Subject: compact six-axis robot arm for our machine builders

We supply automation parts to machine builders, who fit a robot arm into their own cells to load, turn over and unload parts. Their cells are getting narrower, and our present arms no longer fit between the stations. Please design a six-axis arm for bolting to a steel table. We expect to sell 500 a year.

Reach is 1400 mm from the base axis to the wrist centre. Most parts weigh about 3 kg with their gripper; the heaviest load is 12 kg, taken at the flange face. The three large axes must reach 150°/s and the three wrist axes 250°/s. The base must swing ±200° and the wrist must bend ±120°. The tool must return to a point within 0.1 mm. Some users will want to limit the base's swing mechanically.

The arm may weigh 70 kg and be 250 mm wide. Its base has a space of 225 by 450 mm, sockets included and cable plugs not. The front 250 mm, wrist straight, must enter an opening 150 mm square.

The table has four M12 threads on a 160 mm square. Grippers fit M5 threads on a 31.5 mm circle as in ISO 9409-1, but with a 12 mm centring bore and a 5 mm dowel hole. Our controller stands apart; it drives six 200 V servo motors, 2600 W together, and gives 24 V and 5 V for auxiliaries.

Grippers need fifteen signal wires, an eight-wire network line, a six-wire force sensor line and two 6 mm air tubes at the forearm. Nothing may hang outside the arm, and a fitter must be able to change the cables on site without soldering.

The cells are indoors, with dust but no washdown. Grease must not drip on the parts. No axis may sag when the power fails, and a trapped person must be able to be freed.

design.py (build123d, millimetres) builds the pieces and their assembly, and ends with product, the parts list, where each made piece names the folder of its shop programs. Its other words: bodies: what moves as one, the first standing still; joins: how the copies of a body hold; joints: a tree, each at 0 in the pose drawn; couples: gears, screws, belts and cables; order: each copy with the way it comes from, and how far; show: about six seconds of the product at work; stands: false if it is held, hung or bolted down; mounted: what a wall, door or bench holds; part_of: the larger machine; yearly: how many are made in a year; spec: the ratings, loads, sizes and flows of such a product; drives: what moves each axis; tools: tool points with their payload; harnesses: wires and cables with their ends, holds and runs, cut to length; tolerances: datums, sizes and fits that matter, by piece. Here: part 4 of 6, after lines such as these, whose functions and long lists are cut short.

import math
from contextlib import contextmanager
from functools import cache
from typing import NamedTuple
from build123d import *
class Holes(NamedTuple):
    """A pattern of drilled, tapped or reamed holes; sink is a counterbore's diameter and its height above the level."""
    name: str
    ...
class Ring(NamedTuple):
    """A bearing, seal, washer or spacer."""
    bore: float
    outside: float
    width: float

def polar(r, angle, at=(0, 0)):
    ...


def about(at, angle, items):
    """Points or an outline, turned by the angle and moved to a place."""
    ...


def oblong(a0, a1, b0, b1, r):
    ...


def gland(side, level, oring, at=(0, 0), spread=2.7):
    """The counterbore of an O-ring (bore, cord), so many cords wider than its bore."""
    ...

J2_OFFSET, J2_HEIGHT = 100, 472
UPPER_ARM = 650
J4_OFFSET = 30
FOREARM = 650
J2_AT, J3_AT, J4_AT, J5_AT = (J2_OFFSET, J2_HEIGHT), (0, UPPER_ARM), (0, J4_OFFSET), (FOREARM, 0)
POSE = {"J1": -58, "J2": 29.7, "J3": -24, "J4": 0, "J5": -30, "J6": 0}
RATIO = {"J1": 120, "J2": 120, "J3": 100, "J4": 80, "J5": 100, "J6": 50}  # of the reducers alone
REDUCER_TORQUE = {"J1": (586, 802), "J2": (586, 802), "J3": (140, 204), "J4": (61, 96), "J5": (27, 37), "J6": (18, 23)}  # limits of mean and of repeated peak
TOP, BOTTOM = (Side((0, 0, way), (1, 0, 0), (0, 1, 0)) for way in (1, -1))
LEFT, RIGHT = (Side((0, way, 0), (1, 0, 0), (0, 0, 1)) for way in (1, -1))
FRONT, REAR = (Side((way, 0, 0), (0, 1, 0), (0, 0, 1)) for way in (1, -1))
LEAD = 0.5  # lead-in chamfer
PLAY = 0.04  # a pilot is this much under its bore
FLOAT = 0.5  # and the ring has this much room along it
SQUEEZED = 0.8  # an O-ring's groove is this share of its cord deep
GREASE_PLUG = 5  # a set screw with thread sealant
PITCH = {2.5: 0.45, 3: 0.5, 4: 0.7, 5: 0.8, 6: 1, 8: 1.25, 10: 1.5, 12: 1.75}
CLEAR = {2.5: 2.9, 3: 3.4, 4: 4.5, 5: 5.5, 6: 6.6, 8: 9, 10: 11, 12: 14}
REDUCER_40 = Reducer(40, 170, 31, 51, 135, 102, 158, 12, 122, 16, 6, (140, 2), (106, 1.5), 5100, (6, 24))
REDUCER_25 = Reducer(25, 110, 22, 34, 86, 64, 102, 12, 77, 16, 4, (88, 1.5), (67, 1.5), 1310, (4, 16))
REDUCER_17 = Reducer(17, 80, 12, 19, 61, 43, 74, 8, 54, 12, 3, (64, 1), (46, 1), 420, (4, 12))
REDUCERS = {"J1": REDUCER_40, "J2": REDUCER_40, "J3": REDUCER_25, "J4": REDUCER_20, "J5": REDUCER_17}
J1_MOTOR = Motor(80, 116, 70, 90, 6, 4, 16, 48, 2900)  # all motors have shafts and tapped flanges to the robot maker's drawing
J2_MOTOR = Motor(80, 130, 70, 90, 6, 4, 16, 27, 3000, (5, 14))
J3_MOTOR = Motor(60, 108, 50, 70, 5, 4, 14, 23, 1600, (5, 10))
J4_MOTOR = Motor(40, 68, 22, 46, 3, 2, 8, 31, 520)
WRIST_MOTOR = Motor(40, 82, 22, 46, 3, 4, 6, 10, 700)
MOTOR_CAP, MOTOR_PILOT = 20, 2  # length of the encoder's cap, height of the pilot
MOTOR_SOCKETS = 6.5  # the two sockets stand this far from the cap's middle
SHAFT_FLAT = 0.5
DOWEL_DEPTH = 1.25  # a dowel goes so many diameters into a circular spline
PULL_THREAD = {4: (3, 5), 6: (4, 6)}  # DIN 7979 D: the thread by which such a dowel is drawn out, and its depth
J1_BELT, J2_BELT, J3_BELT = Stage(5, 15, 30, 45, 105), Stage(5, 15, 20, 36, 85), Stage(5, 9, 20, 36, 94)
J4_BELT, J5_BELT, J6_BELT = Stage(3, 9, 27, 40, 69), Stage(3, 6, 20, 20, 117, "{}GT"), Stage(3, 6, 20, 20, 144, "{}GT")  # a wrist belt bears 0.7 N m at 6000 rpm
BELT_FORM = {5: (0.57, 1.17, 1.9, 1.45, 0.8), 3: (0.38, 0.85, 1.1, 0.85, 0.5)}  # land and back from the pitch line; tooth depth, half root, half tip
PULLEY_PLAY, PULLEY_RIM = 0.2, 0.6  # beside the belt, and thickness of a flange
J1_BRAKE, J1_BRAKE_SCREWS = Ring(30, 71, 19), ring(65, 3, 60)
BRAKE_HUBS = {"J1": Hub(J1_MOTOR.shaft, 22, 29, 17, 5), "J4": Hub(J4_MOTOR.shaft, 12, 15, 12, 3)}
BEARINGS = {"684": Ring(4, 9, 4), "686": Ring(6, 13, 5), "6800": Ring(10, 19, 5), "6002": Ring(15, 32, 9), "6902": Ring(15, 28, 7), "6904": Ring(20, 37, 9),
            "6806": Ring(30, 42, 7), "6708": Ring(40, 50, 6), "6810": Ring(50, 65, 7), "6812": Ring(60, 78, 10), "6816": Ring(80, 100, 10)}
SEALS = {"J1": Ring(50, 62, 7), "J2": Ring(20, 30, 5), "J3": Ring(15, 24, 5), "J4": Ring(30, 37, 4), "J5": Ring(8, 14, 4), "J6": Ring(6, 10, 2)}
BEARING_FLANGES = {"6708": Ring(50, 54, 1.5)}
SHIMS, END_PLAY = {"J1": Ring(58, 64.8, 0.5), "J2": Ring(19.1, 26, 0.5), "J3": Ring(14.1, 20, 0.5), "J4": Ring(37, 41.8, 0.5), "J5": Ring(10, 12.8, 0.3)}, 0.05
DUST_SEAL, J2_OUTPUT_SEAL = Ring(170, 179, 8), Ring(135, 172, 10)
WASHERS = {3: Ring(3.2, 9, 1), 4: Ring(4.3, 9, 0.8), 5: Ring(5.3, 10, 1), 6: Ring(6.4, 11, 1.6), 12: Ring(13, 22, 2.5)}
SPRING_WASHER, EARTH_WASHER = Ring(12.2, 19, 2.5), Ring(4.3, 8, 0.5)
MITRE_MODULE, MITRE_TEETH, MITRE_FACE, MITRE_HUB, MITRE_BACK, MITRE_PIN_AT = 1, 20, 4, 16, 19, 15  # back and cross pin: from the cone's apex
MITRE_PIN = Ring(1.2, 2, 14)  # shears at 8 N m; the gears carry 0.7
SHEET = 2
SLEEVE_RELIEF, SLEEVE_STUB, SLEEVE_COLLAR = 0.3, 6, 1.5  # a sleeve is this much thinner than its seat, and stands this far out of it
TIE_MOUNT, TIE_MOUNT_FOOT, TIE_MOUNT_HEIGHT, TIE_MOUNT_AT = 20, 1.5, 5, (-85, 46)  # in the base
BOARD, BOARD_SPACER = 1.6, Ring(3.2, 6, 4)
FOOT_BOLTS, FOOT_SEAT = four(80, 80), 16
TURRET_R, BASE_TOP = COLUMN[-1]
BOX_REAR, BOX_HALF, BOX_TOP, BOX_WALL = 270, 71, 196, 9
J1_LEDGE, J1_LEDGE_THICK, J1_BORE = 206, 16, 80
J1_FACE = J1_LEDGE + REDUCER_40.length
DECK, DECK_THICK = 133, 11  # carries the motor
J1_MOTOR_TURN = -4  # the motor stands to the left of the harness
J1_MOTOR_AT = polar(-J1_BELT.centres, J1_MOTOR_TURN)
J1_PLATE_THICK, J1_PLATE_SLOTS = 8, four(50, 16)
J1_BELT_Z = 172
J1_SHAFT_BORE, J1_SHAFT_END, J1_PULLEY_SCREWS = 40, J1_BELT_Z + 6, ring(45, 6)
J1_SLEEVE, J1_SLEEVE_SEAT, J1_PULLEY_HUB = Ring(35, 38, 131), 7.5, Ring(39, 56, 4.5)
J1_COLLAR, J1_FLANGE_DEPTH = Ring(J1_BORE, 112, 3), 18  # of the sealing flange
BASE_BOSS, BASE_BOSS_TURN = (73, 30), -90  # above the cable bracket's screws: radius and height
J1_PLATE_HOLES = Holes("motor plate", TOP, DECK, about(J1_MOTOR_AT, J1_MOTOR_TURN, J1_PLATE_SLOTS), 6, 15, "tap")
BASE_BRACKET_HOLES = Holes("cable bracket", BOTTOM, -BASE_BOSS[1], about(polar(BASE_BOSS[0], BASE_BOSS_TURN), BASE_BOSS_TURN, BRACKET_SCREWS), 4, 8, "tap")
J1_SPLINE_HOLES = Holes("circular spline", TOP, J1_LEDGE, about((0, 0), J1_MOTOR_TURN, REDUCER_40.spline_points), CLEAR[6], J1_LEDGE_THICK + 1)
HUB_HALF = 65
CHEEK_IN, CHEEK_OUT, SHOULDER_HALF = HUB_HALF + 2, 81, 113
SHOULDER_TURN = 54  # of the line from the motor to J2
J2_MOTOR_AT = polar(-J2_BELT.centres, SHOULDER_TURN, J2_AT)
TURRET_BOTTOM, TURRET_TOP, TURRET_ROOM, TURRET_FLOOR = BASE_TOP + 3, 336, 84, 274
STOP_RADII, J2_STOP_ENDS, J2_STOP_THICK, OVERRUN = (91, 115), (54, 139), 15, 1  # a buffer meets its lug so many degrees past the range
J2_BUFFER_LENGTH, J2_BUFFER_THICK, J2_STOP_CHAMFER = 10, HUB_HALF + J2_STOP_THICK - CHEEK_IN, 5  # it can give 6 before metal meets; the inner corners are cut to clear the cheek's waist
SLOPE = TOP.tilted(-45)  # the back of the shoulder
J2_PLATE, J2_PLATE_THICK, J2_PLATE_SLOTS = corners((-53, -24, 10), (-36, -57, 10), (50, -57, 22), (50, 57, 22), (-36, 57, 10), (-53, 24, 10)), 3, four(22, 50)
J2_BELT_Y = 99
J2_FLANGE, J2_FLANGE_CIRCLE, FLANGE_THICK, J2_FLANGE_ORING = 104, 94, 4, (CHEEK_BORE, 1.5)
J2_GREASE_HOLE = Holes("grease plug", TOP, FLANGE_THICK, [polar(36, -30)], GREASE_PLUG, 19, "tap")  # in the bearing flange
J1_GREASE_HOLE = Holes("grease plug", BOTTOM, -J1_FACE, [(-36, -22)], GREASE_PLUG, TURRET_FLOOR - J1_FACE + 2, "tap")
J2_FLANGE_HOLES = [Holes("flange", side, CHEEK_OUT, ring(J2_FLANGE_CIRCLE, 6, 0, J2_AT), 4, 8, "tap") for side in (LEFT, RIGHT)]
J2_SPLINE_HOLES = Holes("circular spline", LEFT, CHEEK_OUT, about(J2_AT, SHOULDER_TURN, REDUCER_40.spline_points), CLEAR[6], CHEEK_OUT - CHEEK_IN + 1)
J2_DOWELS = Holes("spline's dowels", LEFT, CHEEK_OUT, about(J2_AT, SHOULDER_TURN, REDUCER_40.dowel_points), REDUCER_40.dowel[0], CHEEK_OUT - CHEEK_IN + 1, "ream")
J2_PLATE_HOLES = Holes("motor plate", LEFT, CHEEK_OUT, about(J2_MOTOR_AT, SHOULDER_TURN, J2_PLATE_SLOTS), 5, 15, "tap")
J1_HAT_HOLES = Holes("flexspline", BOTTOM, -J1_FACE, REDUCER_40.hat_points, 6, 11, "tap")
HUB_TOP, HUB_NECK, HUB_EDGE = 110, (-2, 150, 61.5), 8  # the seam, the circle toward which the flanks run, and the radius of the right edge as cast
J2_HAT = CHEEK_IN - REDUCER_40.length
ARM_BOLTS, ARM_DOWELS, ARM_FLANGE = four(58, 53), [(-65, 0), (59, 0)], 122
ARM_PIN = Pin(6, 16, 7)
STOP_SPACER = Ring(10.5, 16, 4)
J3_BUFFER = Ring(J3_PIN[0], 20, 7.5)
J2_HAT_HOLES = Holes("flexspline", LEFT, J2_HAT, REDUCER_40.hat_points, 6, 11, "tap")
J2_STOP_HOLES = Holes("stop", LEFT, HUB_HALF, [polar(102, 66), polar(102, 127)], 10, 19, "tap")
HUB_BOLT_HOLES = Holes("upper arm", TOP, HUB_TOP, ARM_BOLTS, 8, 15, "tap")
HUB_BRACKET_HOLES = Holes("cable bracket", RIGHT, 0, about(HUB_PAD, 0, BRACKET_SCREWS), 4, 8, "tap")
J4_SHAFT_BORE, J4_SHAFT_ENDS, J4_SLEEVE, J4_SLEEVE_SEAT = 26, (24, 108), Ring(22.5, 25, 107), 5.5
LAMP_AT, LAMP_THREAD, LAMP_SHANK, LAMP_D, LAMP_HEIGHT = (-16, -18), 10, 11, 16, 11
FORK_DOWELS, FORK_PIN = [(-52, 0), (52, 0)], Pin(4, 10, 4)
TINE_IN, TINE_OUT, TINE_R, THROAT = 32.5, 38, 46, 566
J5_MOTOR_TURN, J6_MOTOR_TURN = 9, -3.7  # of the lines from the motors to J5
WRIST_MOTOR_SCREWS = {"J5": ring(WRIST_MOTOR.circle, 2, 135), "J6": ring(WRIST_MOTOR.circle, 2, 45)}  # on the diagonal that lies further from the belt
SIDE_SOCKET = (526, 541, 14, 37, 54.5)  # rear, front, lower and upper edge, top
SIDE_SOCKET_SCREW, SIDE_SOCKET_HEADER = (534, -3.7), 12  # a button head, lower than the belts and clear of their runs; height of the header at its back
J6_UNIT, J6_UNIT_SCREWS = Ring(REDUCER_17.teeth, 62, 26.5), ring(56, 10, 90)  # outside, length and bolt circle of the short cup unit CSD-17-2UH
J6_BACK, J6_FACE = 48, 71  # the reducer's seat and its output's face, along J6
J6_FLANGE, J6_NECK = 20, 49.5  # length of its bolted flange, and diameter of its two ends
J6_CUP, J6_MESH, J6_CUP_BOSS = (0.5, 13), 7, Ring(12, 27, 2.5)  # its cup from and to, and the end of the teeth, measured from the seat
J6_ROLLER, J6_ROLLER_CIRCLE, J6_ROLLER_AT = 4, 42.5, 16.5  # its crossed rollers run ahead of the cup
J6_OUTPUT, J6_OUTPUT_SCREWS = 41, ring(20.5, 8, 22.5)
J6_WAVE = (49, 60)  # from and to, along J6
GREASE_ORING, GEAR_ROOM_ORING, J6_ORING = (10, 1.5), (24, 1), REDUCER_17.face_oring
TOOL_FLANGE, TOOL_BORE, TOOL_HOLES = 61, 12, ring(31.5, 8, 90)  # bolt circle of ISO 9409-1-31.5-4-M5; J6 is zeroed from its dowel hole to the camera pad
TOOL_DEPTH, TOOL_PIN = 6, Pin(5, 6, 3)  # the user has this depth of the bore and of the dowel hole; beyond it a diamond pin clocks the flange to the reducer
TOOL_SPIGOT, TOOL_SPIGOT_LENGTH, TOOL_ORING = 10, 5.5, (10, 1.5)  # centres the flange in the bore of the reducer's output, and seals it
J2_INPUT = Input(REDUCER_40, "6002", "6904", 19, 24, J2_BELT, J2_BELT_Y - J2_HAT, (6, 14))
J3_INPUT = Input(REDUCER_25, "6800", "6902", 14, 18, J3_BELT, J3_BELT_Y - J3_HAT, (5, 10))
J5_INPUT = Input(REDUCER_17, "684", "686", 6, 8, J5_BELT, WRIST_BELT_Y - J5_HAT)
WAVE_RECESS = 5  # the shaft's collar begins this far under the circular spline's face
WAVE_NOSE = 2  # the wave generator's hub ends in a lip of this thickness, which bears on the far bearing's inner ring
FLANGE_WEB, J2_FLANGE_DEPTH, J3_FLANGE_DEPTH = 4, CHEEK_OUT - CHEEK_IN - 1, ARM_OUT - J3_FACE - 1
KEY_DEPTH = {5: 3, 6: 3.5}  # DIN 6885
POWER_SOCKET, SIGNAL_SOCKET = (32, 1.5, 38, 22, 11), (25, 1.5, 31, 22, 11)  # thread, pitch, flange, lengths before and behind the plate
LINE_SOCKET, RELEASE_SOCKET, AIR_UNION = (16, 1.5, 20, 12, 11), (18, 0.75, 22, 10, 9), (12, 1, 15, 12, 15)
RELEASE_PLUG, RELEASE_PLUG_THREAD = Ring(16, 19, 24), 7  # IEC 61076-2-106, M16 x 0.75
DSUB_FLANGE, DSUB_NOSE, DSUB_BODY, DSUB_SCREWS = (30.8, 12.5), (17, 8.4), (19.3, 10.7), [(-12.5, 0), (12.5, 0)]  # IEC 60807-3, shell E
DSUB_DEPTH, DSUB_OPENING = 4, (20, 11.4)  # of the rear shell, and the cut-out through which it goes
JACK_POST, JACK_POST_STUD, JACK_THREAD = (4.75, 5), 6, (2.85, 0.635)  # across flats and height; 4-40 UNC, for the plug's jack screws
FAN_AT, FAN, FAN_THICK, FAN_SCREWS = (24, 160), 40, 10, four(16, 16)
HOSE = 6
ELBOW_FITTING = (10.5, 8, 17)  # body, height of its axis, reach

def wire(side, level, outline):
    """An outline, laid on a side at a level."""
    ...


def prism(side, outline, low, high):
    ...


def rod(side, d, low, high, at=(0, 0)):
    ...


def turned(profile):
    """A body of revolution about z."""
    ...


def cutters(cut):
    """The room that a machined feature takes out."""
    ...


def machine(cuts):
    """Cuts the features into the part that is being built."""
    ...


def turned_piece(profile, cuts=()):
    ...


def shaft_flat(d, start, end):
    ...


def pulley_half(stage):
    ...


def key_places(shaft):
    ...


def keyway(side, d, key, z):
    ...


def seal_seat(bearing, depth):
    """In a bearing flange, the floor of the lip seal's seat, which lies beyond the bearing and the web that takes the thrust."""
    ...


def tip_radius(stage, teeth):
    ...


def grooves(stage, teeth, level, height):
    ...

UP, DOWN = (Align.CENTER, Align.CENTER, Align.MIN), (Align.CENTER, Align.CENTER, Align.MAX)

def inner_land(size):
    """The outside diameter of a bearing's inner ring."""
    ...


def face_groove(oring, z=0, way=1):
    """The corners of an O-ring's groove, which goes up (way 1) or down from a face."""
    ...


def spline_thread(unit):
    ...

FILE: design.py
def make_circular_spline(unit):
    """With the inner ring of the crossed roller bearing; the fine teeth are drawn as a smooth bore."""
    with BuildPart() as spline:
        add(turned([(unit.teeth / 2, 3), ((unit.spline - PLAY) / 2, 3), ((unit.spline - PLAY) / 2, unit.length, LEAD), *face_groove(unit.face_oring, unit.length, -1), (unit.teeth / 2, unit.length)]))
        with Locations(*[(*at, unit.length) for at in unit.spline_points]):
            Hole(unit.screw / 2, spline_thread(unit))
        if unit.dowel:
            with Locations(*[(*at, unit.length) for at in unit.dowel_points]):
                Hole(unit.dowel[0] / 2, DOWEL_DEPTH * unit.dowel[0])
    return spline.part


def wave_disc(unit):
    """Radius, back and front of the wave generator's cam and bearing."""
    return unit.teeth / 2 - 1.05, unit.length - 1 - round(0.16 * unit.teeth), unit.length - 1


def shaft_bore(d, key=(), flat=False, start=-100, turn=0):
    """Cuts a shaft's bore, with its flat toward +x and its keyway at an angle to that, into the part that is being built."""
    bore = rod(TOP, d, start, 100)
    if key:
        bore += prism(TOP, about((0, 0), turn, oblong(0, d / 2 + key[0] - KEY_DEPTH[key[0]] + 0.3, -key[0] / 2, key[0] / 2, 0.2)), start, 100)
    if flat:
        bore -= prism(TOP, oblong(d / 2 - SHAFT_FLAT, d, -d, d, 0.2), *flat)
    add(bore, mode=Mode.SUBTRACT)


def make_wave_generator(shaft):
    """Its hub reaches back to the far bearing, which takes the gear's thrust."""
    (r, back, front), far, hub, seat = wave_disc(shaft.reducer), BEARINGS[shaft.far], shaft.collar / 2 + 3, shaft.reducer.length - WAVE_RECESS
    lip, nose = far.bore / 2 + 0.1, inner_land(far) / 2
    with BuildPart() as wave:
        add(turned([(lip, 0), (nose, 0), (hub, WAVE_NOSE - 1), (hub, back), (r, back, LEAD), (r, front, LEAD), (hub + 3, front), (hub + 3, seat), (lip, seat)]))
        shaft_bore(shaft.seat, shaft.key, () if shaft.key else (0, seat - 1), WAVE_NOSE)
    return wave.part


def make_hollow_wave_generator(unit, bearing, bore, start, end, screws=()):
    """The wave generator on its hollow shaft, which has a bearing seat at each side."""
    (r, back, front), journal = wave_disc(unit), BEARINGS[bearing].bore / 2
    with BuildPart() as wave:
        add(turned([(bore / 2, start), (journal, start, LEAD), (journal, 0), (journal + 1.5, 0), (journal + 1.5, back), (r, back), (r, front), (journal + 1.5, front),
                    (journal + 1.5, unit.length), (journal, unit.length), (journal, end, 0.3), (bore / 2, end)]))
        for at in screws:
            with Locations((*at, end)):
                Hole(1.5, 8)
    return wave.part


def j6_raceway(land):
    """The corners of the vee in a ring whose land has this radius; the rollers are not drawn."""
    pitch, half = J6_ROLLER_CIRCLE / 2, J6_ROLLER * math.sqrt(0.5)
    depth = half - abs(land - pitch)
    return [(land, J6_ROLLER_AT - depth), (pitch + math.copysign(half, land - pitch), J6_ROLLER_AT), (land, J6_ROLLER_AT + depth)]


def make_j6_reducer_housing():
    """The circular spline, then the outer ring of the crossed roller bearing and its lip seal; z = 0 is the seat."""
    bore, outer, neck, face = J6_UNIT.bore / 2, (J6_UNIT.outside - PLAY) / 2, J6_NECK / 2, J6_FACE - J6_BACK
    back, front, lip, land = face - J6_UNIT.width, face - FLOAT, J6_OUTPUT / 2 + 0.05, J6_ROLLER_CIRCLE - J6_OUTPUT / 2
    return turned_piece([(bore, back), *face_groove(J6_ORING, back), (neck, back), (neck, 0), (outer, 0, LEAD), (outer, J6_FLANGE), (neck, J6_FLANGE), (neck, front, 0.3),
                         (lip, front), (lip, J6_FLANGE), (land, J6_FLANGE), *j6_raceway(land)[::-1], (land, J6_MESH), (bore, J6_MESH)],
                        [Holes("screws", TOP, J6_FLANGE, J6_UNIT_SCREWS, CLEAR[3], J6_FLANGE)])


def make_j6_reducer_output():
    """The cup, whose boss is fixed to the inner ring of the crossed roller bearing."""
    cup, r, face, bore = J6_UNIT.bore / 2 - 0.1, (J6_OUTPUT - PLAY) / 2, J6_FACE - J6_BACK, TOOL_SPIGOT / 2
    (rim, floor), eye, hub, wall = J6_CUP, J6_CUP_BOSS.bore / 2, J6_CUP_BOSS.outside / 2, 0.8
    web, back = floor - FLOAT, floor - J6_CUP_BOSS.width
    with BuildPart() as output:
        add(turned([(cup - wall, rim), (cup, rim), (cup, web), (hub, web), (hub, floor), (r, floor), *j6_raceway(r), (r, face, 0.3),
                    (bore, face), (bore, floor), (eye, floor), (eye, back), (hub, back), (hub, web - wall), (cup - wall, web - wall)]))
        machine([gland(TOP, face, TOOL_ORING)])
        with Locations(*[(*at, face) for at in J6_OUTPUT_SCREWS]):
            Hole(1.5, 7.5)
        with Locations((*TOOL_HOLES[0], face)):
            Hole(TOOL_PIN.d / 2, TOOL_PIN.head + FLOAT)
    return output.part


def make_j6_wave_generator():
    (start, end), r = (z - J6_BACK for z in J6_WAVE), J6_UNIT.bore / 2 - 0.95
    with BuildPart() as wave:
        add(turned([(0, start), (r, start), (r, start + 6), (5, start + 6), (5, end), (0, end)]))
        shaft_bore(BEARINGS["686"].bore, flat=(start + 1, end))
    return wave.part


def motor_socket(motor, way):
    """The mouth of the power socket (way 1) or of the encoder's (-1)."""
    return motor.frame / 2 - 4, way * MOTOR_SOCKETS, MOTOR_CAP / 2 - motor.length


def make_motor_case(motor):
    body = motor.length - MOTOR_CAP
    with BuildPart() as case:
        with BuildSketch():
            RectangleRounded(motor.frame, motor.frame, 0.14 * motor.frame)
        extrude(amount=-body)
        with BuildSketch(Plane.XY.offset(-body)):
            RectangleRounded(motor.frame - 8, motor.frame - 4, 0.1 * motor.frame)
        extrude(amount=-MOTOR_CAP)
        Cylinder((motor.pilot - PLAY) / 2, MOTOR_PILOT - 0.2, align=UP)
        add(motor_rotor_shape(motor, 0.05), mode=Mode.SUBTRACT)
        with Locations(*motor.points):
            Cylinder(motor.screw / 2, 2.5 * motor.screw, align=DOWN, mode=Mode.SUBTRACT)
        with Locations(motor_socket(motor, 1)):
            Box(12.4, 10.3, 7.3, mode=Mode.SUBTRACT)
        with Locations(motor_socket(motor, -1)):
            Box(6.4, 10.4, 4.6, mode=Mode.SUBTRACT)
    return case.part


def motor_rotor_shape(motor, gap=0):
    r, drum, back = motor.shaft / 2 + gap, 0.24 * motor.frame + gap, MOTOR_CAP - motor.length
    return turned([(0, back - gap), (r, back - gap), (r, 0.7 * back - gap), (drum, 0.7 * back - gap), (drum, gap - 12), (r, gap - 12), (r, motor.reach, 0.3), (0, motor.reach)])


def make_motor_rotor(motor):
    with BuildPart() as rotor:
        add(motor_rotor_shape(motor))
        machine([keyway(REAR, motor.shaft, motor.key, motor.key_place) if motor.key else shaft_flat(motor.shaft, MOTOR_PILOT, motor.reach + 2)])
    return rotor.part


BRAKE_SEAT = 4.6  # from a brake's mounting face to its screws' heads


def make_brake_body(size, screws):
    return turned_piece([(size.bore / 2, 0), (size.outside / 2, 0), (size.outside / 2, size.width, LEAD), (size.bore / 2, size.width), (size.bore / 2, 4.1),
                         (0.34 * size.outside, 4.1), (0.34 * size.outside, 1.9), (size.bore / 2, 1.9)], [Holes("screws", TOP, BRAKE_SEAT, screws, CLEAR[3], BRAKE_SEAT, sink=(6.6, size.width))])


def make_brake_disc(size, hub):
    with BuildPart() as disc:
        with BuildSketch(Plane.XY.offset(2)):
            Circle(0.34 * size.outside - 0.5)
            Rectangle(hub.flats + PLAY, hub.flats + PLAY, rotation=45, mode=Mode.SUBTRACT)
        extrude(amount=2)
    return disc.part


def make_brake_hub(size):
    with BuildPart() as hub:
        add(turned([(size.bore / 2, FLOAT, 0.3), (size.outside / 2, FLOAT), (size.outside / 2, size.top, LEAD), (size.bore / 2, size.top)]))
        with BuildPart(mode=Mode.INTERSECT) as square:
            Box(size.flats, size.flats, size.top, rotation=(0, 0, 45), align=UP)
            chamfer(square.edges().group_by(Axis.Z)[-1], LEAD)
        add([rod(side, size.screw, 0, size.outside, (0, size.screw_level)) for side in (FRONT, LEFT)], mode=Mode.SUBTRACT)
    return hub.part


def make_pulley(stage, teeth, bore, screw, key=(), driven=False):
    """A flanged pulley with two set screws through its rim; z = 0 is the belt's middle. A driven one has no outer flange, so that the belt slides on."""
    half, tip = pulley_half(stage), tip_radius(stage, teeth)
    with BuildPart() as pulley:
        Cylinder(tip, 2 * half)
        add([cutters(groove)[0] for groove in grooves(stage, teeth, -half, 2 * half)], mode=Mode.SUBTRACT)
        with Locations((0, 0, -half), *[(0, 0, half - PULLEY_RIM)] * (not driven)):
            Cylinder(tip + 0.5 * stage.pitch, PULLEY_RIM, align=UP)
        shaft_bore(bore, key, turn=0 if driven else 180)
        add([rod(side, screw, 0, tip + 1) for side in (FRONT, LEFT)], mode=Mode.SUBTRACT)
    return pulley.part


def belt_geometry(stage):
    """Pitch radii, half the wrap on the driven pulley, and the length of a run."""
    r1, r2 = stage.radius(stage.driver), stage.radius(stage.driven)
    lean = math.asin((r2 - r1) / stage.centres)
    return r1, r2, math.pi / 2 + lean, stage.centres * math.cos(lean)


def belt_point(stage, s, out):
    """The point s along the pitch line from where the belt runs onto the driven pulley, and this far outside it."""
    r1, r2, wrap, run = belt_geometry(stage)
    s %= stage.teeth * stage.pitch
    for centre, r, start, sweep in (((stage.centres, 0), r2, -wrap, 2 * wrap), ((0, 0), r1, wrap, math.tau - 2 * wrap)):
        if s <= r * sweep + run + 1e-6:
            angle = math.degrees(start + min(s / r, sweep))
            return polar(max(s - r * sweep, 0), angle + 90, polar(r + out, angle, centre))
        s -= r * sweep + run


def motor_phase(stage, lead=0):
    """The angle of a groove of the motor's pulley, when one of the driven pulley stands at the angle lead."""
    r1, r2, wrap, run = belt_geometry(stage)
    return math.degrees(wrap + (r2 * (math.radians(lead) - wrap) - run) % stage.pitch / r1)

def make_belt(stage, lead=0):
    (r1, r2, wrap, _), (land, back, depth, root, tip) = belt_geometry(stage), BELT_FORM[stage.pitch]
    first, tooth = r2 * (wrap + math.radians(lead)), [(-root, 0.9 * land), (-tip, land + depth), (tip, land + depth), (root, 0.9 * land)]
    with BuildPart() as belt:
        with BuildSketch():
            add(Face(wire(TOP, 0, [(0, 0, r1 + back), (stage.centres, 0, r2 + back)])))
            Polygon([belt_point(stage, first + k * stage.pitch + along, -inward) for k in range(stage.teeth) for along, inward in tooth], align=None, mode=Mode.SUBTRACT)
        extrude(amount=stage.width)
    return belt.part


def make_mitre_gear():
    """The cone's apex is at the origin, and a tooth gap and the cross pin lie along x."""
    r, slant = MITRE_MODULE * MITRE_TEETH / 2, math.sqrt(0.5)
    toe = 1 - MITRE_FACE * slant / r
    heel = lambda height, scale=1: (scale * (r + height * slant * MITRE_MODULE), scale * (r - height * slant * MITRE_MODULE))
    flank = [(-1.25, 0.45), (0, 0.83), (1.1, 1.45)]
    outline = flank + [(height, -half) for height, half in flank[::-1]]
    gap = Solid.make_loft([Wire.make_polygon([(heel(height, scale)[0], scale * half * MITRE_MODULE, heel(height, scale)[1]) for height, half in outline]) for scale in (toe - 0.05, 1.05)], True)
    with BuildPart() as gear:
        add(turned([(0, heel(-1.8, toe)[1]), heel(-1.8, toe), heel(1, toe), heel(1), (MITRE_HUB / 2, 2 * r - MITRE_HUB / 2), (MITRE_HUB / 2, MITRE_BACK - 1), (4, MITRE_BACK - 1), (4, MITRE_BACK), (0, MITRE_BACK)]))
        with PolarLocations(0, MITRE_TEETH):
            add(gap, mode=Mode.SUBTRACT)
        shaft_bore(BEARINGS["686"].bore)
        add(rod(FRONT, MITRE_PIN.outside, -MITRE_HUB, MITRE_HUB, (0, MITRE_PIN_AT)), mode=Mode.SUBTRACT)
    return gear.part


def make_panel_socket(size, bore=0):
    """A round socket or union; z = 0 is the plate's outer face."""
    d, _, flange, front, rear = size
    nose = round(0.9 * d) / 2
    with BuildPart() as socket:
        add(turned([(0, -rear), (d / 2, -rear, LEAD), (d / 2, 0), (flange / 2, 0), (flange / 2, 3, LEAD), (nose, 3), (nose, front, LEAD), (0.33 * d, front), (0.33 * d, front - 6), (0, front - 6)]))
        if bore:
            Hole(bore / 2)
    return socket.part


def make_shorting_plug():
    bore, outside, length = RELEASE_PLUG
    return turned_piece([(bore / 2, 0), (outside / 2, 0, LEAD), (outside / 2, length, 2), (0, length), (0, RELEASE_PLUG_THREAD + 1), (bore / 2, RELEASE_PLUG_THREAD + 1)])


def make_nut(d, flats, height):
    with BuildPart() as nut:
        with BuildSketch():
            RegularPolygon(flats / 2, 6, major_radius=False)
            Circle(d / 2, mode=Mode.SUBTRACT)
        extrude(amount=height)
    return nut.part


def make_panel_nut(size):
    return make_nut(size[0], size[0] + 3, 4)


def make_dsub():
    with BuildPart() as dsub:
        with BuildSketch():
            RectangleRounded(*DSUB_FLANGE, 2)
            with Locations(*DSUB_SCREWS):
                Circle(1.6, mode=Mode.SUBTRACT)
        extrude(amount=1)
        with BuildSketch():
            RectangleRounded(*DSUB_BODY, 2)
        extrude(amount=-DSUB_DEPTH)
        with BuildSketch() as shield:
            Trapezoid(*DSUB_NOSE, 80, rotation=180)
            fillet(shield.vertices(), 2)
        extrude(amount=6)
    return dsub.part


def make_side_socket():
    """The network or force sensor socket with its cap, on a foot; it is drawn in the fork cover's frame."""
    rear, front, low, high, top = SIDE_SOCKET
    x, z = SIDE_SOCKET_SCREW
    with BuildPart() as socket:
        add(prism(FRONT, oblong(-high, -low, 0, top - TINE_OUT, 2), rear + 0.5, front - 3))
        add(prism(FRONT, oblong(-high + 3, -low - 3, 4, top - TINE_OUT - 1, 3), front - 3, front))
        add(prism(TOP, oblong(x - 4, x + 4, -low - 3, -z + 3.5, 1), 0, 0.8))
        with Locations((rear + 0.5, -(low + high) / 2, SIDE_SOCKET_HEADER)):
            Box(6.4, 12.9, 4.6, mode=Mode.SUBTRACT)
        with Locations((x, -z)):
            Hole(CLEAR[3] / 2)
    return socket.part


def make_elbow_fitting():
    body, height, reach = ELBOW_FITTING
    with BuildPart() as fitting:
        Cylinder(2.5, 4, align=DOWN)
        with BuildSketch():
            RegularPolygon(4, 6, major_radius=False)
        extrude(amount=2.5)
        Cylinder(3.8, height, align=UP)
        add(FRONT.place(0, (0, height)) * turned([(0, -5), (body / 2, -5, 1.5), (body / 2, reach - 3), (4, reach - 3), (4, reach - 1.5), (body / 2, reach - 1.5), (body / 2, reach), (0, reach)]))
        add([rod(FRONT, HOSE, -2, reach, (0, height)), rod(TOP, 2.5, -4, height)], mode=Mode.SUBTRACT)
    return fitting.part


def make_tie_mount():
    with BuildPart() as mount:
        Box(TIE_MOUNT, TIE_MOUNT, TIE_MOUNT_FOOT, align=UP)
        Box(10, 6, TIE_MOUNT_HEIGHT, align=UP)
        with Locations((0, 0, TIE_MOUNT_FOOT)):
            Box(5.5, 6, 2, align=UP, mode=Mode.SUBTRACT)
    return mount.part


def make_lamp():
    with BuildPart() as lamp:
        Cylinder(LAMP_D / 2 - 1, LAMP_HEIGHT, align=UP)
        fillet(lamp.edges().sort_by(Axis.Z)[-1], LAMP_D / 2 - 1.5)
        Cylinder(LAMP_D / 2, 3, align=UP)
        Cylinder(LAMP_THREAD / 2, LAMP_SHANK, align=DOWN)
    return lamp.part


def make_fan():
    with BuildPart() as fan:
        with BuildSketch():
            RectangleRounded(FAN, FAN, 3)
            Circle(FAN / 2 - 1, mode=Mode.SUBTRACT)
            with Locations(*FAN_SCREWS):
                Circle(1.5, mode=Mode.SUBTRACT)
            Circle(FAN / 4)
        extrude(amount=FAN_THICK)
        with PolarLocations(0.36 * FAN, 4):
            Box(0.26 * FAN, 2, 1.5, align=UP)
        with Locations((0, 0, 0.6 * FAN_THICK)), PolarLocations(0.33 * FAN, 7):
            Box(0.22 * FAN, 8, 0.8, rotation=(35, 0, 0))
    return fan.part


# ---------------------------------------------------------------- list of pieces

WHITE, WHITE_PLASTIC, BLUE = "#e9eaeb paint", "#e9eaeb plastic", "#12389c paint"
CAST, ALLOY, STEEL, SHEET_STEEL = "aluminium A356", "aluminium 6061-T6", "steel C45", "mild steel S235"  # the foundry heat-treats the castings to T6
MADE = [
    (CAST, WHITE, ["Base", "Shoulder", "Arm hub", "Upper arm", "Elbow housing", "Forearm extension", "Forearm fork", "Connector holder"]),
    (CAST, BLUE, ["Wrist housing"]),
    ("ABS", WHITE_PLASTIC, ["Shoulder cover", "Centre cover", "Arm cover", "Elbow cover", "Fork cover"]),
    (ALLOY, WHITE, ["J4 flange", "Forearm lid", "Elbow lid"]),
    (ALLOY, BLUE, ["Grease lid"]),
    (ALLOY, "aluminium", ["J1 motor plate", "J1 sealing flange", "J1 pulley", "J4 pulley", "J1 cable sleeve", "J4 cable sleeve", "J2 bearing flange", "J3 bearing flange", "Wrist trunnion", "J6 cartridge",
                          "J5 bearing retainer", "J5 motor plate", "J6 motor plate"]),  # these plates lead the wrist motors' heat into the fork
    (STEEL, "blackened steel", ["J2 trunnion", "J3 trunnion", "J3 stop pin", "J2 input shaft", "J3 input shaft", "J5 input shaft", "Cross shaft", "J6 input shaft"]),
    ("stainless steel 303", "stainless steel", ["Tool flange"]),
    ("structural steel S355", "zinc steel", ["J2 stop"]),
    ("structural steel S355", WHITE, ["J3 stop"]),
    (SHEET_STEEL, "zinc steel", ["J2 motor plate", "J3 motor plate", "J4 motor plate", "Bottom cover", "Connector sub-plate", "Tie bar", "Cable bracket", "Base bracket", "Hub bracket", "Forearm bracket"]),
    (SHEET_STEEL, WHITE, ["Service cover", "Connector plate", "Vent plate"]),
    (SHEET_STEEL, "dark grey paint", ["Socket plate"]),
    ("FR4", "green", ["Gyro board", "Battery board"]),
]
PIECES = {name: {"folder": name.lower().replace(" ", "_").replace("-", "_"), "material": material, "finish": finish} for material, finish, names in MADE for name in names}
# J2, J3 and the wrist have their brakes inside their motors; each holds its motor's rated torque, which is 230 N m at J3. J1 and J4 have brakes on their motor plates.
MOTORS = {"J1 motor": (J1_MOTOR, "1000 W, 3.18 N m"), "J2 motor": (J2_MOTOR, "750 W, 2.39 N m, with 24 V brake"), "J3 motor": (J3_MOTOR, "400 W, 1.27 N m, with 24 V brake"),
          "J4 motor": (J4_MOTOR, "150 W, 0.48 N m"), "Wrist motor": (WRIST_MOTOR, "150 W, 0.48 N m, with 24 V brake")}
BELTS = {"J1": J1_BELT, "J2": J2_BELT, "J3": J3_BELT, "J4": J4_BELT, "J5": J5_BELT, "J6": J6_BELT}
PULLEYS = {"J1 motor pulley": (J1_BELT, J1_BELT.driver, J1_MOTOR.shaft, 5), "J4 motor pulley": (J4_BELT, J4_BELT.driver, J4_MOTOR.shaft, 3),
           "J2 motor pulley": (J2_BELT, J2_BELT.driver, J2_MOTOR.shaft, 5, J2_MOTOR.key), "J2 pulley": (J2_BELT, J2_BELT.driven, J2_INPUT.seat, 5, J2_INPUT.key, True),
           "J3 motor pulley": (J3_BELT, J3_BELT.driver, J3_MOTOR.shaft, 5, J3_MOTOR.key), "J3 pulley": (J3_BELT, J3_BELT.driven, J3_INPUT.seat, 5, J3_INPUT.key, True),
           "Wrist pulley": (J5_BELT, J5_BELT.driver, WRIST_MOTOR.shaft, 3), "Wrist driven pulley": (J5_BELT, J5_BELT.driven, J5_INPUT.seat, 3, (), True)}
PANEL_PARTS = {"Power socket": (POWER_SOCKET, "round panel socket, 37 pins with leading earth, 400 V 7.5 A"), "Signal socket": (SIGNAL_SOCKET, "round panel socket, 37 pins, screened, 60 V 3 A"),
               "Network socket": (LINE_SOCKET, "M12 panel socket, X-coded, 8 pins, screened"), "Line socket": (LINE_SOCKET, "M12 panel socket, A-coded, 8 pins, screened"),
               "Release socket": (RELEASE_SOCKET, "round panel socket IEC 61076-2-106, 8 pins, 60 V 5 A"), "Air union": (AIR_UNION, "push-in bulkhead union, 6 mm tube")}
J6_LEAD = POSE["J5"] - J6_MOTOR_TURN  # the cross shaft's pulley stands at this angle to its belt


def buy(piece, name, material, finish, grams, **more):
    PIECES[piece] = {"bought": name, "material": material, "finish": finish, "grams": round(grams, 1), **more}


def threads(points, d, start, end, male=False, pitch=0):
    return [{"male": male, "d": d, "pitch": pitch or PITCH[d], "from": [*at, start], "to": [*at, end]} for at in points]


def radial_threads(d, outer, inner, z=0):
    """For two set screws, along x and y."""
    return [{"male": False, "d": d, "pitch": PITCH[d], "from": [*polar(outer, turn), z], "to": [*polar(inner, turn), z]} for turn in (0, 90)]


def ring_grams(size, density):
    return math.pi / 4 * (size.outside ** 2 - size.bore ** 2) * size.width * density / 1000


def reducer_name(joint, size):
    """The hollow shafts of J1 and J4, the long hubs and dowel holes of the others and the spigot and the output's holes of J6 are to the robot maker's drawing."""
    kind = {"J1": "high-torque hollow hat", "J4": "high-torque hollow hat", "J5": "short hat", "J6": "CSD-17-2UH type short cup"}.get(joint, "high-torque hat")
    return "strain wave reducer, {} unit {} with crossed roller bearing, {} to 1, {} N m mean, {} N m peak".format(kind, size, RATIO[joint], *REDUCER_TORQUE[joint])


def list_bought_pieces():
    for joint, unit in REDUCERS.items():
        name = reducer_name(joint, unit.size)
        hollow = {"threads": threads(J1_PULLEY_SCREWS, 3, J1_FACE - J1_SHAFT_END, J1_FACE - J1_SHAFT_END - 8)} if joint == "J1" else {}
        buy(f"{joint} flexspline", name, "alloy steel", "blackened steel", 0.4 * unit.grams)
        buy(f"{joint} circular spline", name, "alloy steel", "grey steel", 0.42 * unit.grams, threads=threads(unit.spline_points, unit.screw, unit.length, unit.length - spline_thread(unit)))
        buy(f"{joint} wave generator", name, "bearing steel", "bright steel", 0.18 * unit.grams, **hollow)
    name, face = reducer_name("J6", 17), J6_FACE - J6_BACK
    buy("J6 reducer housing", name, "alloy steel", "grey steel", 270)
    buy("J6 reducer output", name, "alloy steel", "bright steel", 130, threads=threads(J6_OUTPUT_SCREWS, 3, face, face - 7.5))
    buy("J6 wave generator", name, "bearing steel", "bright steel", 60)
    for piece, (motor, rating) in MOTORS.items():
        name = f"AC servo motor 200 V, {rating}, 6000 rpm, 17-bit absolute encoder"
        buy(piece, name, "aluminium and steel", "black paint", 0.85 * motor.grams, threads=threads(motor.points, motor.screw, 0, -2.5 * motor.screw))
        buy(f"{piece} rotor", name, "steel", "bright steel", 0.15 * motor.grams)
    for joint, rating, grams in (("J1", 3.2, 400), ("J4", 0.32, 95)):
        name, hub = f"spring-applied brake {rating} N m, 24 V", BRAKE_HUBS[joint]
        buy(f"{joint} brake", name, "steel", "zinc steel", 0.85 * grams)
        buy(f"{joint} brake disc", name, "steel", "blackened steel", 0.06 * grams)
        buy(f"{joint} brake hub", name, "steel", "blackened steel", 0.09 * grams, threads=radial_threads(hub.screw, hub.outside / 2, hub.bore / 2, hub.screw_level))
    for joint, stage in BELTS.items():
        buy(f"{joint} belt", f"timing belt {stage.form.format(stage.pitch)}, {stage.width} wide, {stage.teeth} teeth", "rubber", "black rubber", stage.teeth * stage.pitch ** 2 * stage.width / 1470, flexible=True)
    for piece, (stage, teeth, bore, screw, *_) in PULLEYS.items():
        tip = tip_radius(stage, teeth)
        radial = radial_threads(screw, tip, bore / 2)
        buy(piece, f"timing pulley {stage.form.format(stage.pitch)}, {teeth} teeth, {stage.width} mm belt, bore {bore}", "aluminium", "aluminium", ring_grams(Ring(bore, 2 * tip, stage.width), 2.7), threads=radial)
    for number, size in BEARINGS.items():
        flange = ", flanged" * (number in BEARING_FLANGES)
        for part, share in (("inner", 0.35), ("outer", 0.65)):
            buy(f"Bearing {number} {part} ring", f"sealed ball bearing {number}, {size.bore} x {size.outside} x {size.width}{flange}", "bearing steel", "bright steel", share * ring_grams(size, 5.5))
    for joint, size in SEALS.items():
        buy(f"{joint} shaft seal", f"shaft seal {size.bore} x {size.outside} x {size.width}", "rubber NBR", "black rubber", ring_grams(size, 2))
    buy("Dust seal", "shaft seal {} x {} x {}, moulded to order".format(*DUST_SEAL), "rubber NBR", "black rubber", ring_grams(DUST_SEAL, 2))
    buy("J2 output seal", "shaft seal {} x {} x {}, moulded to order".format(*J2_OUTPUT_SEAL), "rubber NBR", "black rubber", ring_grams(J2_OUTPUT_SEAL, 1.4))
    for joint, size in SHIMS.items():
        buy(f"{joint} shim", "bearing shim ring {} x {} x {}, picked in steps of 0.05".format(*size), "steel", "bright steel", ring_grams(size, 7.8))
    for joint, sleeve in (("J1", J1_SLEEVE), ("J4", J4_SLEEVE)):
        buy(f"{joint} cable bush", f"snap-on end bush for {sleeve.outside} mm tube", "PA6", "white plastic", sleeve.outside / 16)
    buy("J2 buffer", "urethane buffer pad 18.5 x 13 x 10 with dovetail, 60 Shore D, moulded to order", "TPU", "#8f8f8c plastic", 3)
    buy("J3 buffer", "urethane buffer sleeve 14 x 20, 90 Shore A", "TPU", "black rubber", ring_grams(J3_BUFFER, 1.2))
    buy("Filter mat", "fan filter mat 62 x 62 x 4, 30 ppi", "foam", "black rubber", 0.5)
    for width, length in (J2_INPUT.key, J3_INPUT.key, J2_MOTOR.key):
        buy(f"Key {width}x{length}", f"parallel key DIN 6885 A {width} x {width} x {length}", STEEL, "bright steel", width * width * length * 0.007)
    buy("Mitre gear", "mitre gear, module 1, 20 teeth, hardened and lapped, cross-drilled", "alloy steel", "blackened steel", 13)
    buy("Spring pin", f"slotted spring pin ISO 8752 {MITRE_PIN.outside} x {MITRE_PIN.width}, heavy duty, 2.82 kN", "spring steel", "blackened steel", ring_grams(MITRE_PIN, 7.5))
    buy("Washer M3", "thick washer DIN 7349, 3.2", "steel", "zinc steel", 0.3)
    buy("Washer M4", "plain washer ISO 7089, 4, 300 HV", "steel", "zinc steel", 0.3)
    buy("Washer M5", "plain washer ISO 7089, 5, 300 HV", "steel", "zinc steel", 0.4)
    buy("Washer M6", "small washer ISO 7092, 6", "steel", "zinc steel", 0.8)
    buy("Earth washer", "serrated lock washer DIN 6798 A 4.3", "spring steel", "zinc steel", 0.1)
    buy("Sealed screw", "socket head screw M3 x 6, precoated with thread sealant", "steel", "zinc steel", 0.7, threads=threads([(0, 0)], 3, 0, -6, True))
    buy("Stop dowel", "hardened dowel pin 6 m6 x 16, steel, ISO 8734", "bearing steel", "bright steel", 3.5)
    for d, length in (REDUCER_40.dowel, REDUCER_25.dowel, REDUCER_17.dowel):
        thread, depth = PULL_THREAD[d]
        for piece, name, density in (("Pull dowel", f"hardened pull dowel pin {d} m6 x {length} with M{thread} thread and air flat, DIN 7979 D", 6.5),
                                     ("Diamond pin", f"hardened diamond locating pin {d} m6 x {length} with M{thread} pulling thread", 4.8)):
            buy(f"{piece} {d}x{length}", name, "bearing steel", "bright steel", ring_grams(Ring(0, d, length), density), threads=threads([(0, 0)], thread, length, length - depth))
    for d, length, _ in (ARM_PIN, FORK_PIN, TOOL_PIN):
        buy(f"Diamond pin {d}x{length}", f"hardened diamond locating pin {d} m6 x {length}", "bearing steel", "bright steel", ring_grams(Ring(0, d, length), 6))
    buy("Foot bolt", "anchor screw M12 with captive spring and plain washers", "steel", "zinc steel", 50, hosted=True, threads=threads([(0, 0)], 12, 0, -FOOT_SEAT, True))
    buy("Stop spacer", "spacer sleeve {} x {} x {}".format(*STOP_SPACER), "steel", "zinc steel", ring_grams(STOP_SPACER, 7.8))
    buy("Board spacer", "spacer sleeve 3.2 x 6 x 4", "PA6", "white plastic", 0.1)
    for piece, ((d, pitch, _, _, rear), name) in PANEL_PARTS.items():
        buy(piece, name, "brass", "nickel", d * d / 10, threads=threads([(0, 0)], d, 0, -rear, True, pitch))
        buy(f"Panel nut M{d}", f"panel nut M{d} x {pitch}", "brass", "nickel", d / 4, threads=threads([(0, 0)], d, 0, 4, False, pitch))
    PIECES["Release socket"]["threads"] += threads([(0, 0)], RELEASE_PLUG.bore, 3, RELEASE_SOCKET[3], True, RELEASE_SOCKET[1])
    buy("Shorting plug", "round plug IEC 61076-2-106, 8 pins, 7 and 8 bridged", "brass", "nickel", 18, threads=threads([(0, 0)], RELEASE_PLUG.bore, 0, RELEASE_PLUG_THREAD + 1, False, RELEASE_SOCKET[1]))
    buy("Jack post", "D-sub jack post, 4-40 UNC, with M3 stud", "brass", "nickel", 1,
        threads=threads([(0, 0)], 3, 0, -JACK_POST_STUD, True) + threads([(0, 0)], JACK_THREAD[0], JACK_POST[1], 0.5, False, JACK_THREAD[1]))
    buy("User socket", "D-sub socket, 15 pins, high density", "steel and PBT", "dark grey steel", 8)
    buy("Side socket", "sealed, screened 8-pin data socket with cap, steel foot and a JST GH 9 header at its back", "PBT and stainless steel", "black plastic", 9)
    buy("Air elbow", "push-in elbow M5, 6 mm tube, swivelling, with thread sealant", "PBT and brass", "#d8d8d8 plastic", 5, threads=threads([(0, 0)], 5, 0, -4, True))
    buy("Lamp", "LED indicator lamp 24 V 0.5 W, M10 brass body, with leads", "brass and PC", "#e8451c plastic", 9, threads=threads([(0, 0)], LAMP_THREAD, 0, -LAMP_SHANK, True))
    buy("Tie mount", "self-adhesive cable tie mount 20 x 20", "PA6", "white plastic", 1)
    buy("Fan", "axial fan 40 x 40 x 10, 24 V 1.5 W, with threaded inserts", "PBT", "black plastic", 16, threads=threads(FAN_SCREWS, 3, 0, FAN_THICK))


list_bought_pieces()


LINK = [Rot(0, 0, -90)]
for move in (Rot(0, 0, POSE["J1"]), Pos(J2_OFFSET, 0, J2_HEIGHT) * Rot(0, -POSE["J2"], 0), Pos(0, 0, UPPER_ARM) * Rot(0, -POSE["J3"], 0),
             Pos(0, 0, J4_OFFSET) * Rot(POSE["J4"], 0, 0), Pos(FOREARM, 0, 0) * Rot(0, -POSE["J5"], 0), Rot(POSE["J6"], 0, 0)):
    LINK.append(LINK[-1] * move)
BODY = ["base", "shoulder", "upper arm", "elbow", "forearm", "wrist", "flange"]
FLIP = Rot(180, 0, 0)


def spot(place, *point):
    return [round(v, 3) for v in (place * Pos(*point)).position]


def heading(place, *way):
    return [round(v, 6) for v in ((place * Pos(*way)).position - place.position).normalized()]


def moves(link, *shifts):
    """A way in several straight moves, given in a link's frame."""
    return [spot(Location((0, 0, 0), LINK[link].orientation), *shift) for shift in shifts]


# ---------------------------------------------------------------- order of assembly
# Each call below places copies, gives them to a body and writes their step. Travel is along the first copy's own z.

PLACES, BODIES, JOINS, COUPLES, DRIVES, SPINNERS, STEPS = {}, {body: [] for body in BODY}, [], [], {}, {}, [[]]


def new_copy(piece, body, place):
    PLACES.setdefault(piece, []).append(place)
    name = f"{piece}-{len(PLACES[piece])}"
    BODIES.setdefault(BODY[body] if isinstance(body, int) else body, []).append(name)
    return name


def place_of(name):
    piece, _, number = name.rpartition("-")
    return PLACES[piece][int(number) - 1]


def step(names, place, travel, **more):
    way = {"from": heading(place, 0, 0, travel), "travel": abs(travel)} if travel else {}
    STEPS[-1].append({"put": names, **way, **more})
    return names


def put(piece, body, place, travel=0, **more):
    return step([new_copy(piece, body, place)], place, travel, **more)[0]


def put_all(piece, body, places, travel):
    return step([new_copy(piece, body, place) for place in places], places[0], travel)


def put_unit(travel, *parts):
    return step([new_copy(*part) for part in parts], parts[0][2], travel)


@contextmanager
def group(name, place, travel=0, **more):
    """What is put inside is built on the bench, and then fitted as one."""
    STEPS.append([])
    yield
    steps = STEPS.pop()
    STEPS[0].append({"group": name, "steps": steps})
    step([f"@{name}"], place, travel, **more)


def press(*pairs):
    """Bought rings, seals and dowels are drawn at the size of their seats; a bearing's looser ring is a push fit between shoulders"""
    JOINS.extend([a, b, "press"] for a, b in pairs)


def standard(piece, name, **more):
    PIECES[piece] = {"bought": name, **more}
    return piece


def cap_screw(d, length):
    """Class 12.9, coated with zinc flake; those of reducers, pulleys, brakes and stops, and all set screws, go in with threadlocker."""
    return standard(f"Screw M{d}x{length}", f"ISO4762 M{d}x{length}", finish="zinc steel")


def screws_at(places, body, d, length, travel=60):
    return put_all(cap_screw(d, length), body, places, travel)


def hole_places(link, holes, above=0):
    return [LINK[link] * holes.side.place(holes.level + above, at) for at in holes.points]


def screws(link, holes, grip, length, d=0, travel=60):
    """Screws in a pattern of holes, with their heads this far above it."""
    return screws_at(hole_places(link, holes, grip), link, d or holes.d, length, travel)


def slot_screws(link, holes, grip, length, travel=60):
    """The screws that clamp a motor plate, each on a washer that bridges its slot."""
    put_all(f"Washer M{holes.d}", link, hole_places(link, holes, grip), travel)
    screws(link, holes, grip + WASHERS[holes.d].width, length, travel=travel)


def pocket_screws(link, holes, grip, length):
    """Screws that come in sideways, through the pockets on the left and on the right."""
    piece = cap_screw(holes.d, length)
    for at, place in zip(holes.points, hole_places(link, holes, grip)):
        put(piece, link, place, path=moves(link, Vector(holes.side.n) * (length + 3), (0, 2 * holes.side.point(0, at).Y, 0)))


def set_screws(body, place, d, length, *tips):
    """Set screws along the place's x and y, with their tips at these radii."""
    for side, tip in zip((FRONT, LEFT), tips):
        put(standard(f"Set screw M{d}x{length}", f"ISO4026 M{d}x{length}"), body, place * side.place(tip + length), 40)


def dowels(link, pin, side, face, points, into):
    """A round dowel and a diamond pin, which stand in a line along the side's a."""
    size = f"{pin.d}x{pin.length}"
    for piece, at in zip((standard(f"Dowel {size}", f"ISO2338 {size}"), f"Diamond pin {size}"), points):
        press((put(piece, link, LINK[link] * side.place(face + pin.head, at) * FLIP, -40), into))


def spline_dowels(link, unit, holes, cheek, into):
    """They end in blind holes, and are drawn out by their threads when the reducer is changed. The diamond pin's lands lie across the line between the two."""
    (d, length), ((a0, b0), (a1, b1)) = unit.dowel, holes.points
    level, turn = holes.level - cheek - DOWEL_DEPTH * d, math.degrees(math.atan2(b1 - b0, a1 - a0))
    for piece, at in zip(("Pull dowel", "Diamond pin"), holes.points):
        press((put(f"{piece} {d}x{length}", link, LINK[link] * holes.side.place(level, at, turn), 40), into))


def earth_screws(link, holes, travel=60):
    """Each clamps one ring terminal on a face that is kept free of paint."""
    put_all("Earth washer", link, hole_places(link, holes), travel)
    return screws(link, holes, EARTH_WASHER.width, 8, travel=travel)


def oring(size, body, place, travel):
    """An O-ring in a groove that opens at z = 0 of the place."""
    return put(standard("O-ring {}x{}".format(*size), "ORING {}x{}".format(*size)), body, place * Pos(0, 0, SQUEEZED * size[1] / 2), travel)


def grease_plug(body, place, travel):
    put(standard("Grease plug", f"ISO4026 M{GREASE_PLUG}x{GREASE_PLUG}"), body, place, travel)


def cable_bush(joint, link, place, travel=0, **way):
    JOINS.append([put(f"{joint} cable bush", link, place, travel, **way), f"{joint} cable sleeve-1", "snap"])


def bearing(number, inner, outer, place, travel):
    return put_unit(travel, (f"Bearing {number} inner ring", inner, place), (f"Bearing {number} outer ring", outer, place))


def reducer(joint, hat, spline, travel):
    """The three parts of a reducer; hat and spline are each a link and a place, and the wave generator is clocked like the one that stands still."""
    still, moving = sorted((hat, spline), key=lambda part: part[0])
    SPINNERS[f"{joint} input"] = still
    parts = put_unit(travel, (f"{joint} flexspline", *hat), (f"{joint} circular spline", *spline), (f"{joint} wave generator", f"{joint} input", still[1]))
    COUPLES.append({"follows": f"{joint} input", "drive": joint, "ratio": -RATIO[joint] if moving is hat else RATIO[joint] + 1, "between": [parts[2], parts[moving is spline]], "unit": True})
    oring(REDUCERS[joint].face_oring, spline[0], spline[1] * Pos(0, 0, REDUCERS[joint].length) * FLIP, -60)
    return parts[2]


def motor_unit(joint, link, piece, plate, side, face, at, turn, sockets, belt, brake=None, lead=0):
    """A motor on its plate with brake and pulley. Plate: its name, thickness and turn; sockets: the angle at which they look."""
    motor, rotor_body, (plate, thickness, plate_turn) = MOTORS[piece][0], f"{joint} rotor", plate
    phase = turn + motor_phase(BELTS[joint], lead)
    on_axis = lambda level, angle: LINK[link] * side.place(level, at, angle)
    case = on_axis(face, sockets)
    DRIVES[joint] = put_unit(0, (piece, link, case), (f"{piece} rotor", rotor_body, on_axis(face, phase)))
    SPINNERS[rotor_body] = link, case
    put(plate, link, LINK[link] * side.lay(face, thickness, at, plate_turn), 70 * side.hand)
    diagonal = [LINK[link] * side.place(face + thickness, point) for point in about(at, plate_turn, WRIST_MOTOR_SCREWS.get(joint, ()))]
    screws_at(diagonal or [case * Pos(*point, thickness) for point in motor.points], link, motor.screw, {3: 8, 5: 12, 6: 20 if brake else 16}[motor.screw])
    if brake:
        body, clocked, hub = on_axis(face + thickness, plate_turn), on_axis(face + thickness, phase), BRAKE_HUBS[joint]
        put(f"{joint} brake hub", rotor_body, clocked, 60)  # slides on, so that no force goes through the motor's bearings
        set_screws(rotor_body, clocked * Pos(0, 0, hub.screw_level), hub.screw, hub.screw, motor.shaft / 2 - SHAFT_FLAT, motor.shaft / 2)
        put_unit(60, (f"{joint} brake", link, body), (f"{joint} brake disc", rotor_body, clocked))
        screws_at([body * Pos(*point, BRAKE_SEAT) for point in brake], link, 3, 10 if thickness > 5 else 8)
    pulley = "Wrist pulley" if motor is WRIST_MOTOR else f"{joint} motor pulley"
    if motor.key:
        put("Key {}x{}".format(*motor.key), rotor_body, on_axis(face, phase) * REAR.place(motor.shaft / 2 - KEY_DEPTH[motor.key[0]], (0, motor.key_place)), 10)
    name, d = put(pulley, rotor_body, on_axis(belt, phase), 40), PULLEYS[pulley][3]
    set_screws(rotor_body, on_axis(belt, phase), d, d, motor.shaft / 2 - SHAFT_FLAT * (not motor.key), motor.shaft / 2)
    return name


def belt(joint, link, side, level, at, turn, pulleys, driven=None):
    stage = BELTS[joint]
    name = put(f"{joint} belt", link, LINK[link] * side.lay(level - stage.width / 2, stage.width, at, turn), in_place="wound")  # it is laid round the loose motor's pulley, slid onto the open side of the other, and tensioned by pulling the motor back
    COUPLES.append({"follows": f"{joint} rotor", "drive": driven or f"{joint} input", "between": pulleys, "belt": name})


def keyed_input(joint, link, shaft, hat, flange_holes, at, thick, depth, flange_oring):
    """The input shaft of J2 or J3 with its keys, bearing flange and pulley."""
    body, (width, length), near = f"{joint} input", shaft.key, BEARINGS[shaft.near]
    keys = [hat * FRONT.place(shaft.seat / 2 - KEY_DEPTH[width], (0, z)) for z in key_places(shaft)]
    with group(f"{joint} shaft", hat, 120):
        axle = put(f"{joint} input shaft", body, hat)
        put(f"{joint} shim", body, hat * Pos(0, 0, shaft.reducer.length - WAVE_RECESS), -70)
        put(f"Key {width}x{length}", body, keys[0], 20)
        inner, outer = bearing(shaft.near, body, link, hat * Pos(0, 0, shaft.reducer.length + 1), 50)
    seat = LINK[link] * LEFT.place(flange_holes.level, at)
    oring(flange_oring, link, seat * FLIP, -60)
    with group(f"{joint} flange", seat, 80):
        flange = put(f"{joint} bearing flange", link, seat)
        seal = put(f"{joint} shaft seal", link, seat * Pos(0, 0, seal_seat(near, depth)), 20)
    press((axle, inner), (seal, flange))
    screws(link, flange_holes, thick, 10)
    put(f"Key {width}x{length}", body, keys[1], 20)
    pulley = put(f"{joint} pulley", body, hat * Pos(0, 0, shaft.belt), 40)
    set_screws(body, place_of(pulley), 5, 10, shaft.seat / 2 - KEY_DEPTH[width] + width, shaft.seat / 2)
    return pulley


def middle(holes):
    return tuple(sum(values) / len(values) for values in zip(*holes.points))


def cable_bracket(link, holes, turn, piece="Cable bracket"):
    name = put(piece, link, LINK[link] * holes.side.place(holes.level, middle(holes), turn), 100)
    screws(link, holes, SHEET, 8)
    return name


def board(piece, link, holes, at, turn):
    put_all("Board spacer", link, hole_places(link, holes), 80)
    put(piece, link, LINK[link] * holes.side.place(holes.level + BOARD_SPACER.width, at, turn), 80)
    screws(link, holes, BOARD_SPACER.width + BOARD, 12)

def assemble_j1():
    base, ledge = put("Base", 0, LINK[0]), LINK[0] * Pos(0, 0, J1_LEDGE)
    with group("J1 sealing flange", ledge, 80):
        flange = put("J1 sealing flange", 0, ledge)
        press((put("J1 shaft seal", 0, ledge * Pos(0, 0, -J1_FLANGE_DEPTH), -20), flange))
        put("J1 shim", 0, ledge * FLIP * Pos(0, 0, BEARINGS["6810"].width + END_PLAY), -20)
    press((put("Dust seal", 0, LINK[0] * Pos(0, 0, BASE_TOP - 5.5), 30), base))
    hat = LINK[1] * BOTTOM.place(-J1_FACE)
    with group("shoulder", ledge, 130):
        shoulder = put("Shoulder", 1, LINK[1])
        grease_plug(1, LINK[1] * TOP.place(TURRET_FLOOR, *J1_GREASE_HOLE.points), 170)
        mouth = LINK[1] * Pos(0, 0, TURRET_FLOOR + SLEEVE_STUB)
        press((put("J1 cable sleeve", 1, mouth * Pos(0, 0, -J1_SLEEVE.width), -40), shoulder))
        cable_bush("J1", 1, mouth, path=moves(1, (0, 0, 90), Vector(SLOPE.n) * 100))
        oring(REDUCER_40.hat_oring, 1, hat, 120)
        with group("J1 reducer", hat, 130):  # both bearings are pressed home by their inner rings, on the bench
            wave = reducer("J1", (1, hat), (0, LINK[0] * BOTTOM.place(-J1_FACE, turn=J1_MOTOR_TURN)), 0)
            lower, _ = bearing("6810", "J1 input", 0, ledge * FLIP, 40)
            upper, outer = bearing("6810", "J1 input", 1, hat * FLIP, 20)
        press((outer, shoulder), (upper, wave), (lower, wave))
        screws(1, J1_HAT_HOLES, REDUCER_40.ring, 40)
    screws_at([place * FLIP for place in hole_places(0, J1_SPLINE_HOLES, -J1_LEDGE_THICK)], 0, 6, 35, 240)
    pulley = put("J1 pulley", "J1 input", LINK[0] * TOP.place(J1_BELT_Z, turn=J1_MOTOR_TURN), -200)
    screws_at([place_of(pulley) * Pos(*at, -J1_BELT.width / 2 - 1 - J1_PULLEY_HUB.width) * FLIP for at in J1_PULLEY_SCREWS], "J1 input", 3, 25, 200)
    cable_bush("J1", 1, place_of("J1 cable sleeve-1") * FLIP, 180)
    with group("J1 motor", ledge, 200):
        driver = motor_unit("J1", 0, "J1 motor", ("J1 motor plate", J1_PLATE_THICK, J1_MOTOR_TURN), TOP, DECK, J1_MOTOR_AT, J1_MOTOR_TURN, J1_MOTOR_TURN + 180, J1_BELT_Z, J1_BRAKE_SCREWS)
    belt("J1", 0, TOP, J1_BELT_Z, J1_MOTOR_AT, J1_MOTOR_TURN, [driver, pulley])
    slot_screws(0, J1_PLATE_HOLES, J1_PLATE_THICK, 20, travel=90)
    foot = LINK[0] * TOP.place(BASE_BOSS[1] - SHEET, middle(BASE_BRACKET_HOLES), BASE_BOSS_TURN + 180)
    mount = put("Tie mount", 0, LINK[0] * LEFT.place(BOX_WALL - BOX_HALF, TIE_MOUNT_AT), path=moves(0, (0, 25, 0), (0, 0, -80)))
    JOINS.append([mount, "Base-1", "glue"])
    put("Base bracket", 0, foot, -130)
    screws(0, BASE_BRACKET_HOLES, SHEET, 8)


def assemble_j2():
    hat, spline = LINK[2] * LEFT.place(J2_HAT), LINK[1] * LEFT.place(J2_HAT, J2_AT, SHOULDER_TURN)
    with group("hub", LINK[1], path=moves(1, (0, -1, 0), (0, 0, 220))):
        hub = put("Arm hub", 2, LINK[2])
        cable_bracket(2, HUB_BRACKET_HOLES, 180, "Hub bracket")
        _, far_outer = bearing(J2_INPUT.far, "J2 input", 2, hat * FLIP, -80)
        _, outer = bearing("6816", 1, 2, LINK[2] * RIGHT.place(HUB_HALF) * FLIP, -30)
        oring(REDUCER_40.hat_oring, 2, hat, 70)
        reducer("J2", (2, hat), (1, spline), 70)
        screws(2, J2_HAT_HOLES, REDUCER_40.ring, 40, travel=80)
        press((far_outer, hub), (outer, hub), (put("J2 output seal", 2, LINK[2] * LEFT.place(HUB_HALF - J2_OUTPUT_SEAL.width), 30), hub))
    put("J2 trunnion", 1, LINK[1] * RIGHT.place(CHEEK_OUT, J2_AT), 50)
    screws(1, J2_FLANGE_HOLES[1], FLANGE_THICK, 10)
    spline_dowels(1, REDUCER_40, J2_DOWELS, CHEEK_OUT - CHEEK_IN, "Shoulder-1")
    put_all("Washer M6", 1, hole_places(1, J2_SPLINE_HOLES), 30)
    screws(1, J2_SPLINE_HOLES, WASHERS[6].width, 35, 6)
    pulley = keyed_input("J2", 1, J2_INPUT, spline, J2_FLANGE_HOLES[0], J2_AT, FLANGE_THICK, J2_FLANGE_DEPTH, J2_FLANGE_ORING)
    grease_plug(1, place_of("J2 bearing flange-1") * Pos(*J2_GREASE_HOLE.points[0], FLANGE_THICK), 40)
    with group("J2 motor", spline, 170):
        driver = motor_unit("J2", 1, "J2 motor", ("J2 motor plate", J2_PLATE_THICK, SHOULDER_TURN), LEFT, CHEEK_OUT, J2_MOTOR_AT, SHOULDER_TURN, SHOULDER_TURN + 90, J2_BELT_Y)
    belt("J2", 1, LEFT, J2_BELT_Y, J2_MOTOR_AT, SHOULDER_TURN, [driver, pulley])
    slot_screws(1, J2_PLATE_HOLES, J2_PLATE_THICK, 12)
    dowels(2, ARM_PIN, TOP, HUB_TOP, ARM_DOWELS, hub)
    put("Upper arm", 2, LINK[2], 80)
    pocket_screws(2, HUB_BOLT_HOLES, ARM_FLANGE - HUB_TOP, 25)
    with group("J2 stop", hat, 60):
        stop = put("J2 stop", 2, LINK[2] * LEFT.lay(HUB_HALF, J2_STOP_THICK))
        for place in (LEFT.place(CHEEK_IN, turn=J2_STOP_ENDS[0]), LEFT.lay(CHEEK_IN, J2_BUFFER_THICK, turn=J2_STOP_ENDS[1])):
            JOINS.append([put("J2 buffer", 2, LINK[2] * place, 30), stop, "glue"])
    put_all("Stop spacer", 2, hole_places(2, J2_STOP_HOLES, J2_STOP_THICK), 50)
    screws(2, J2_STOP_HOLES, J2_STOP_THICK + STOP_SPACER.width, 35)
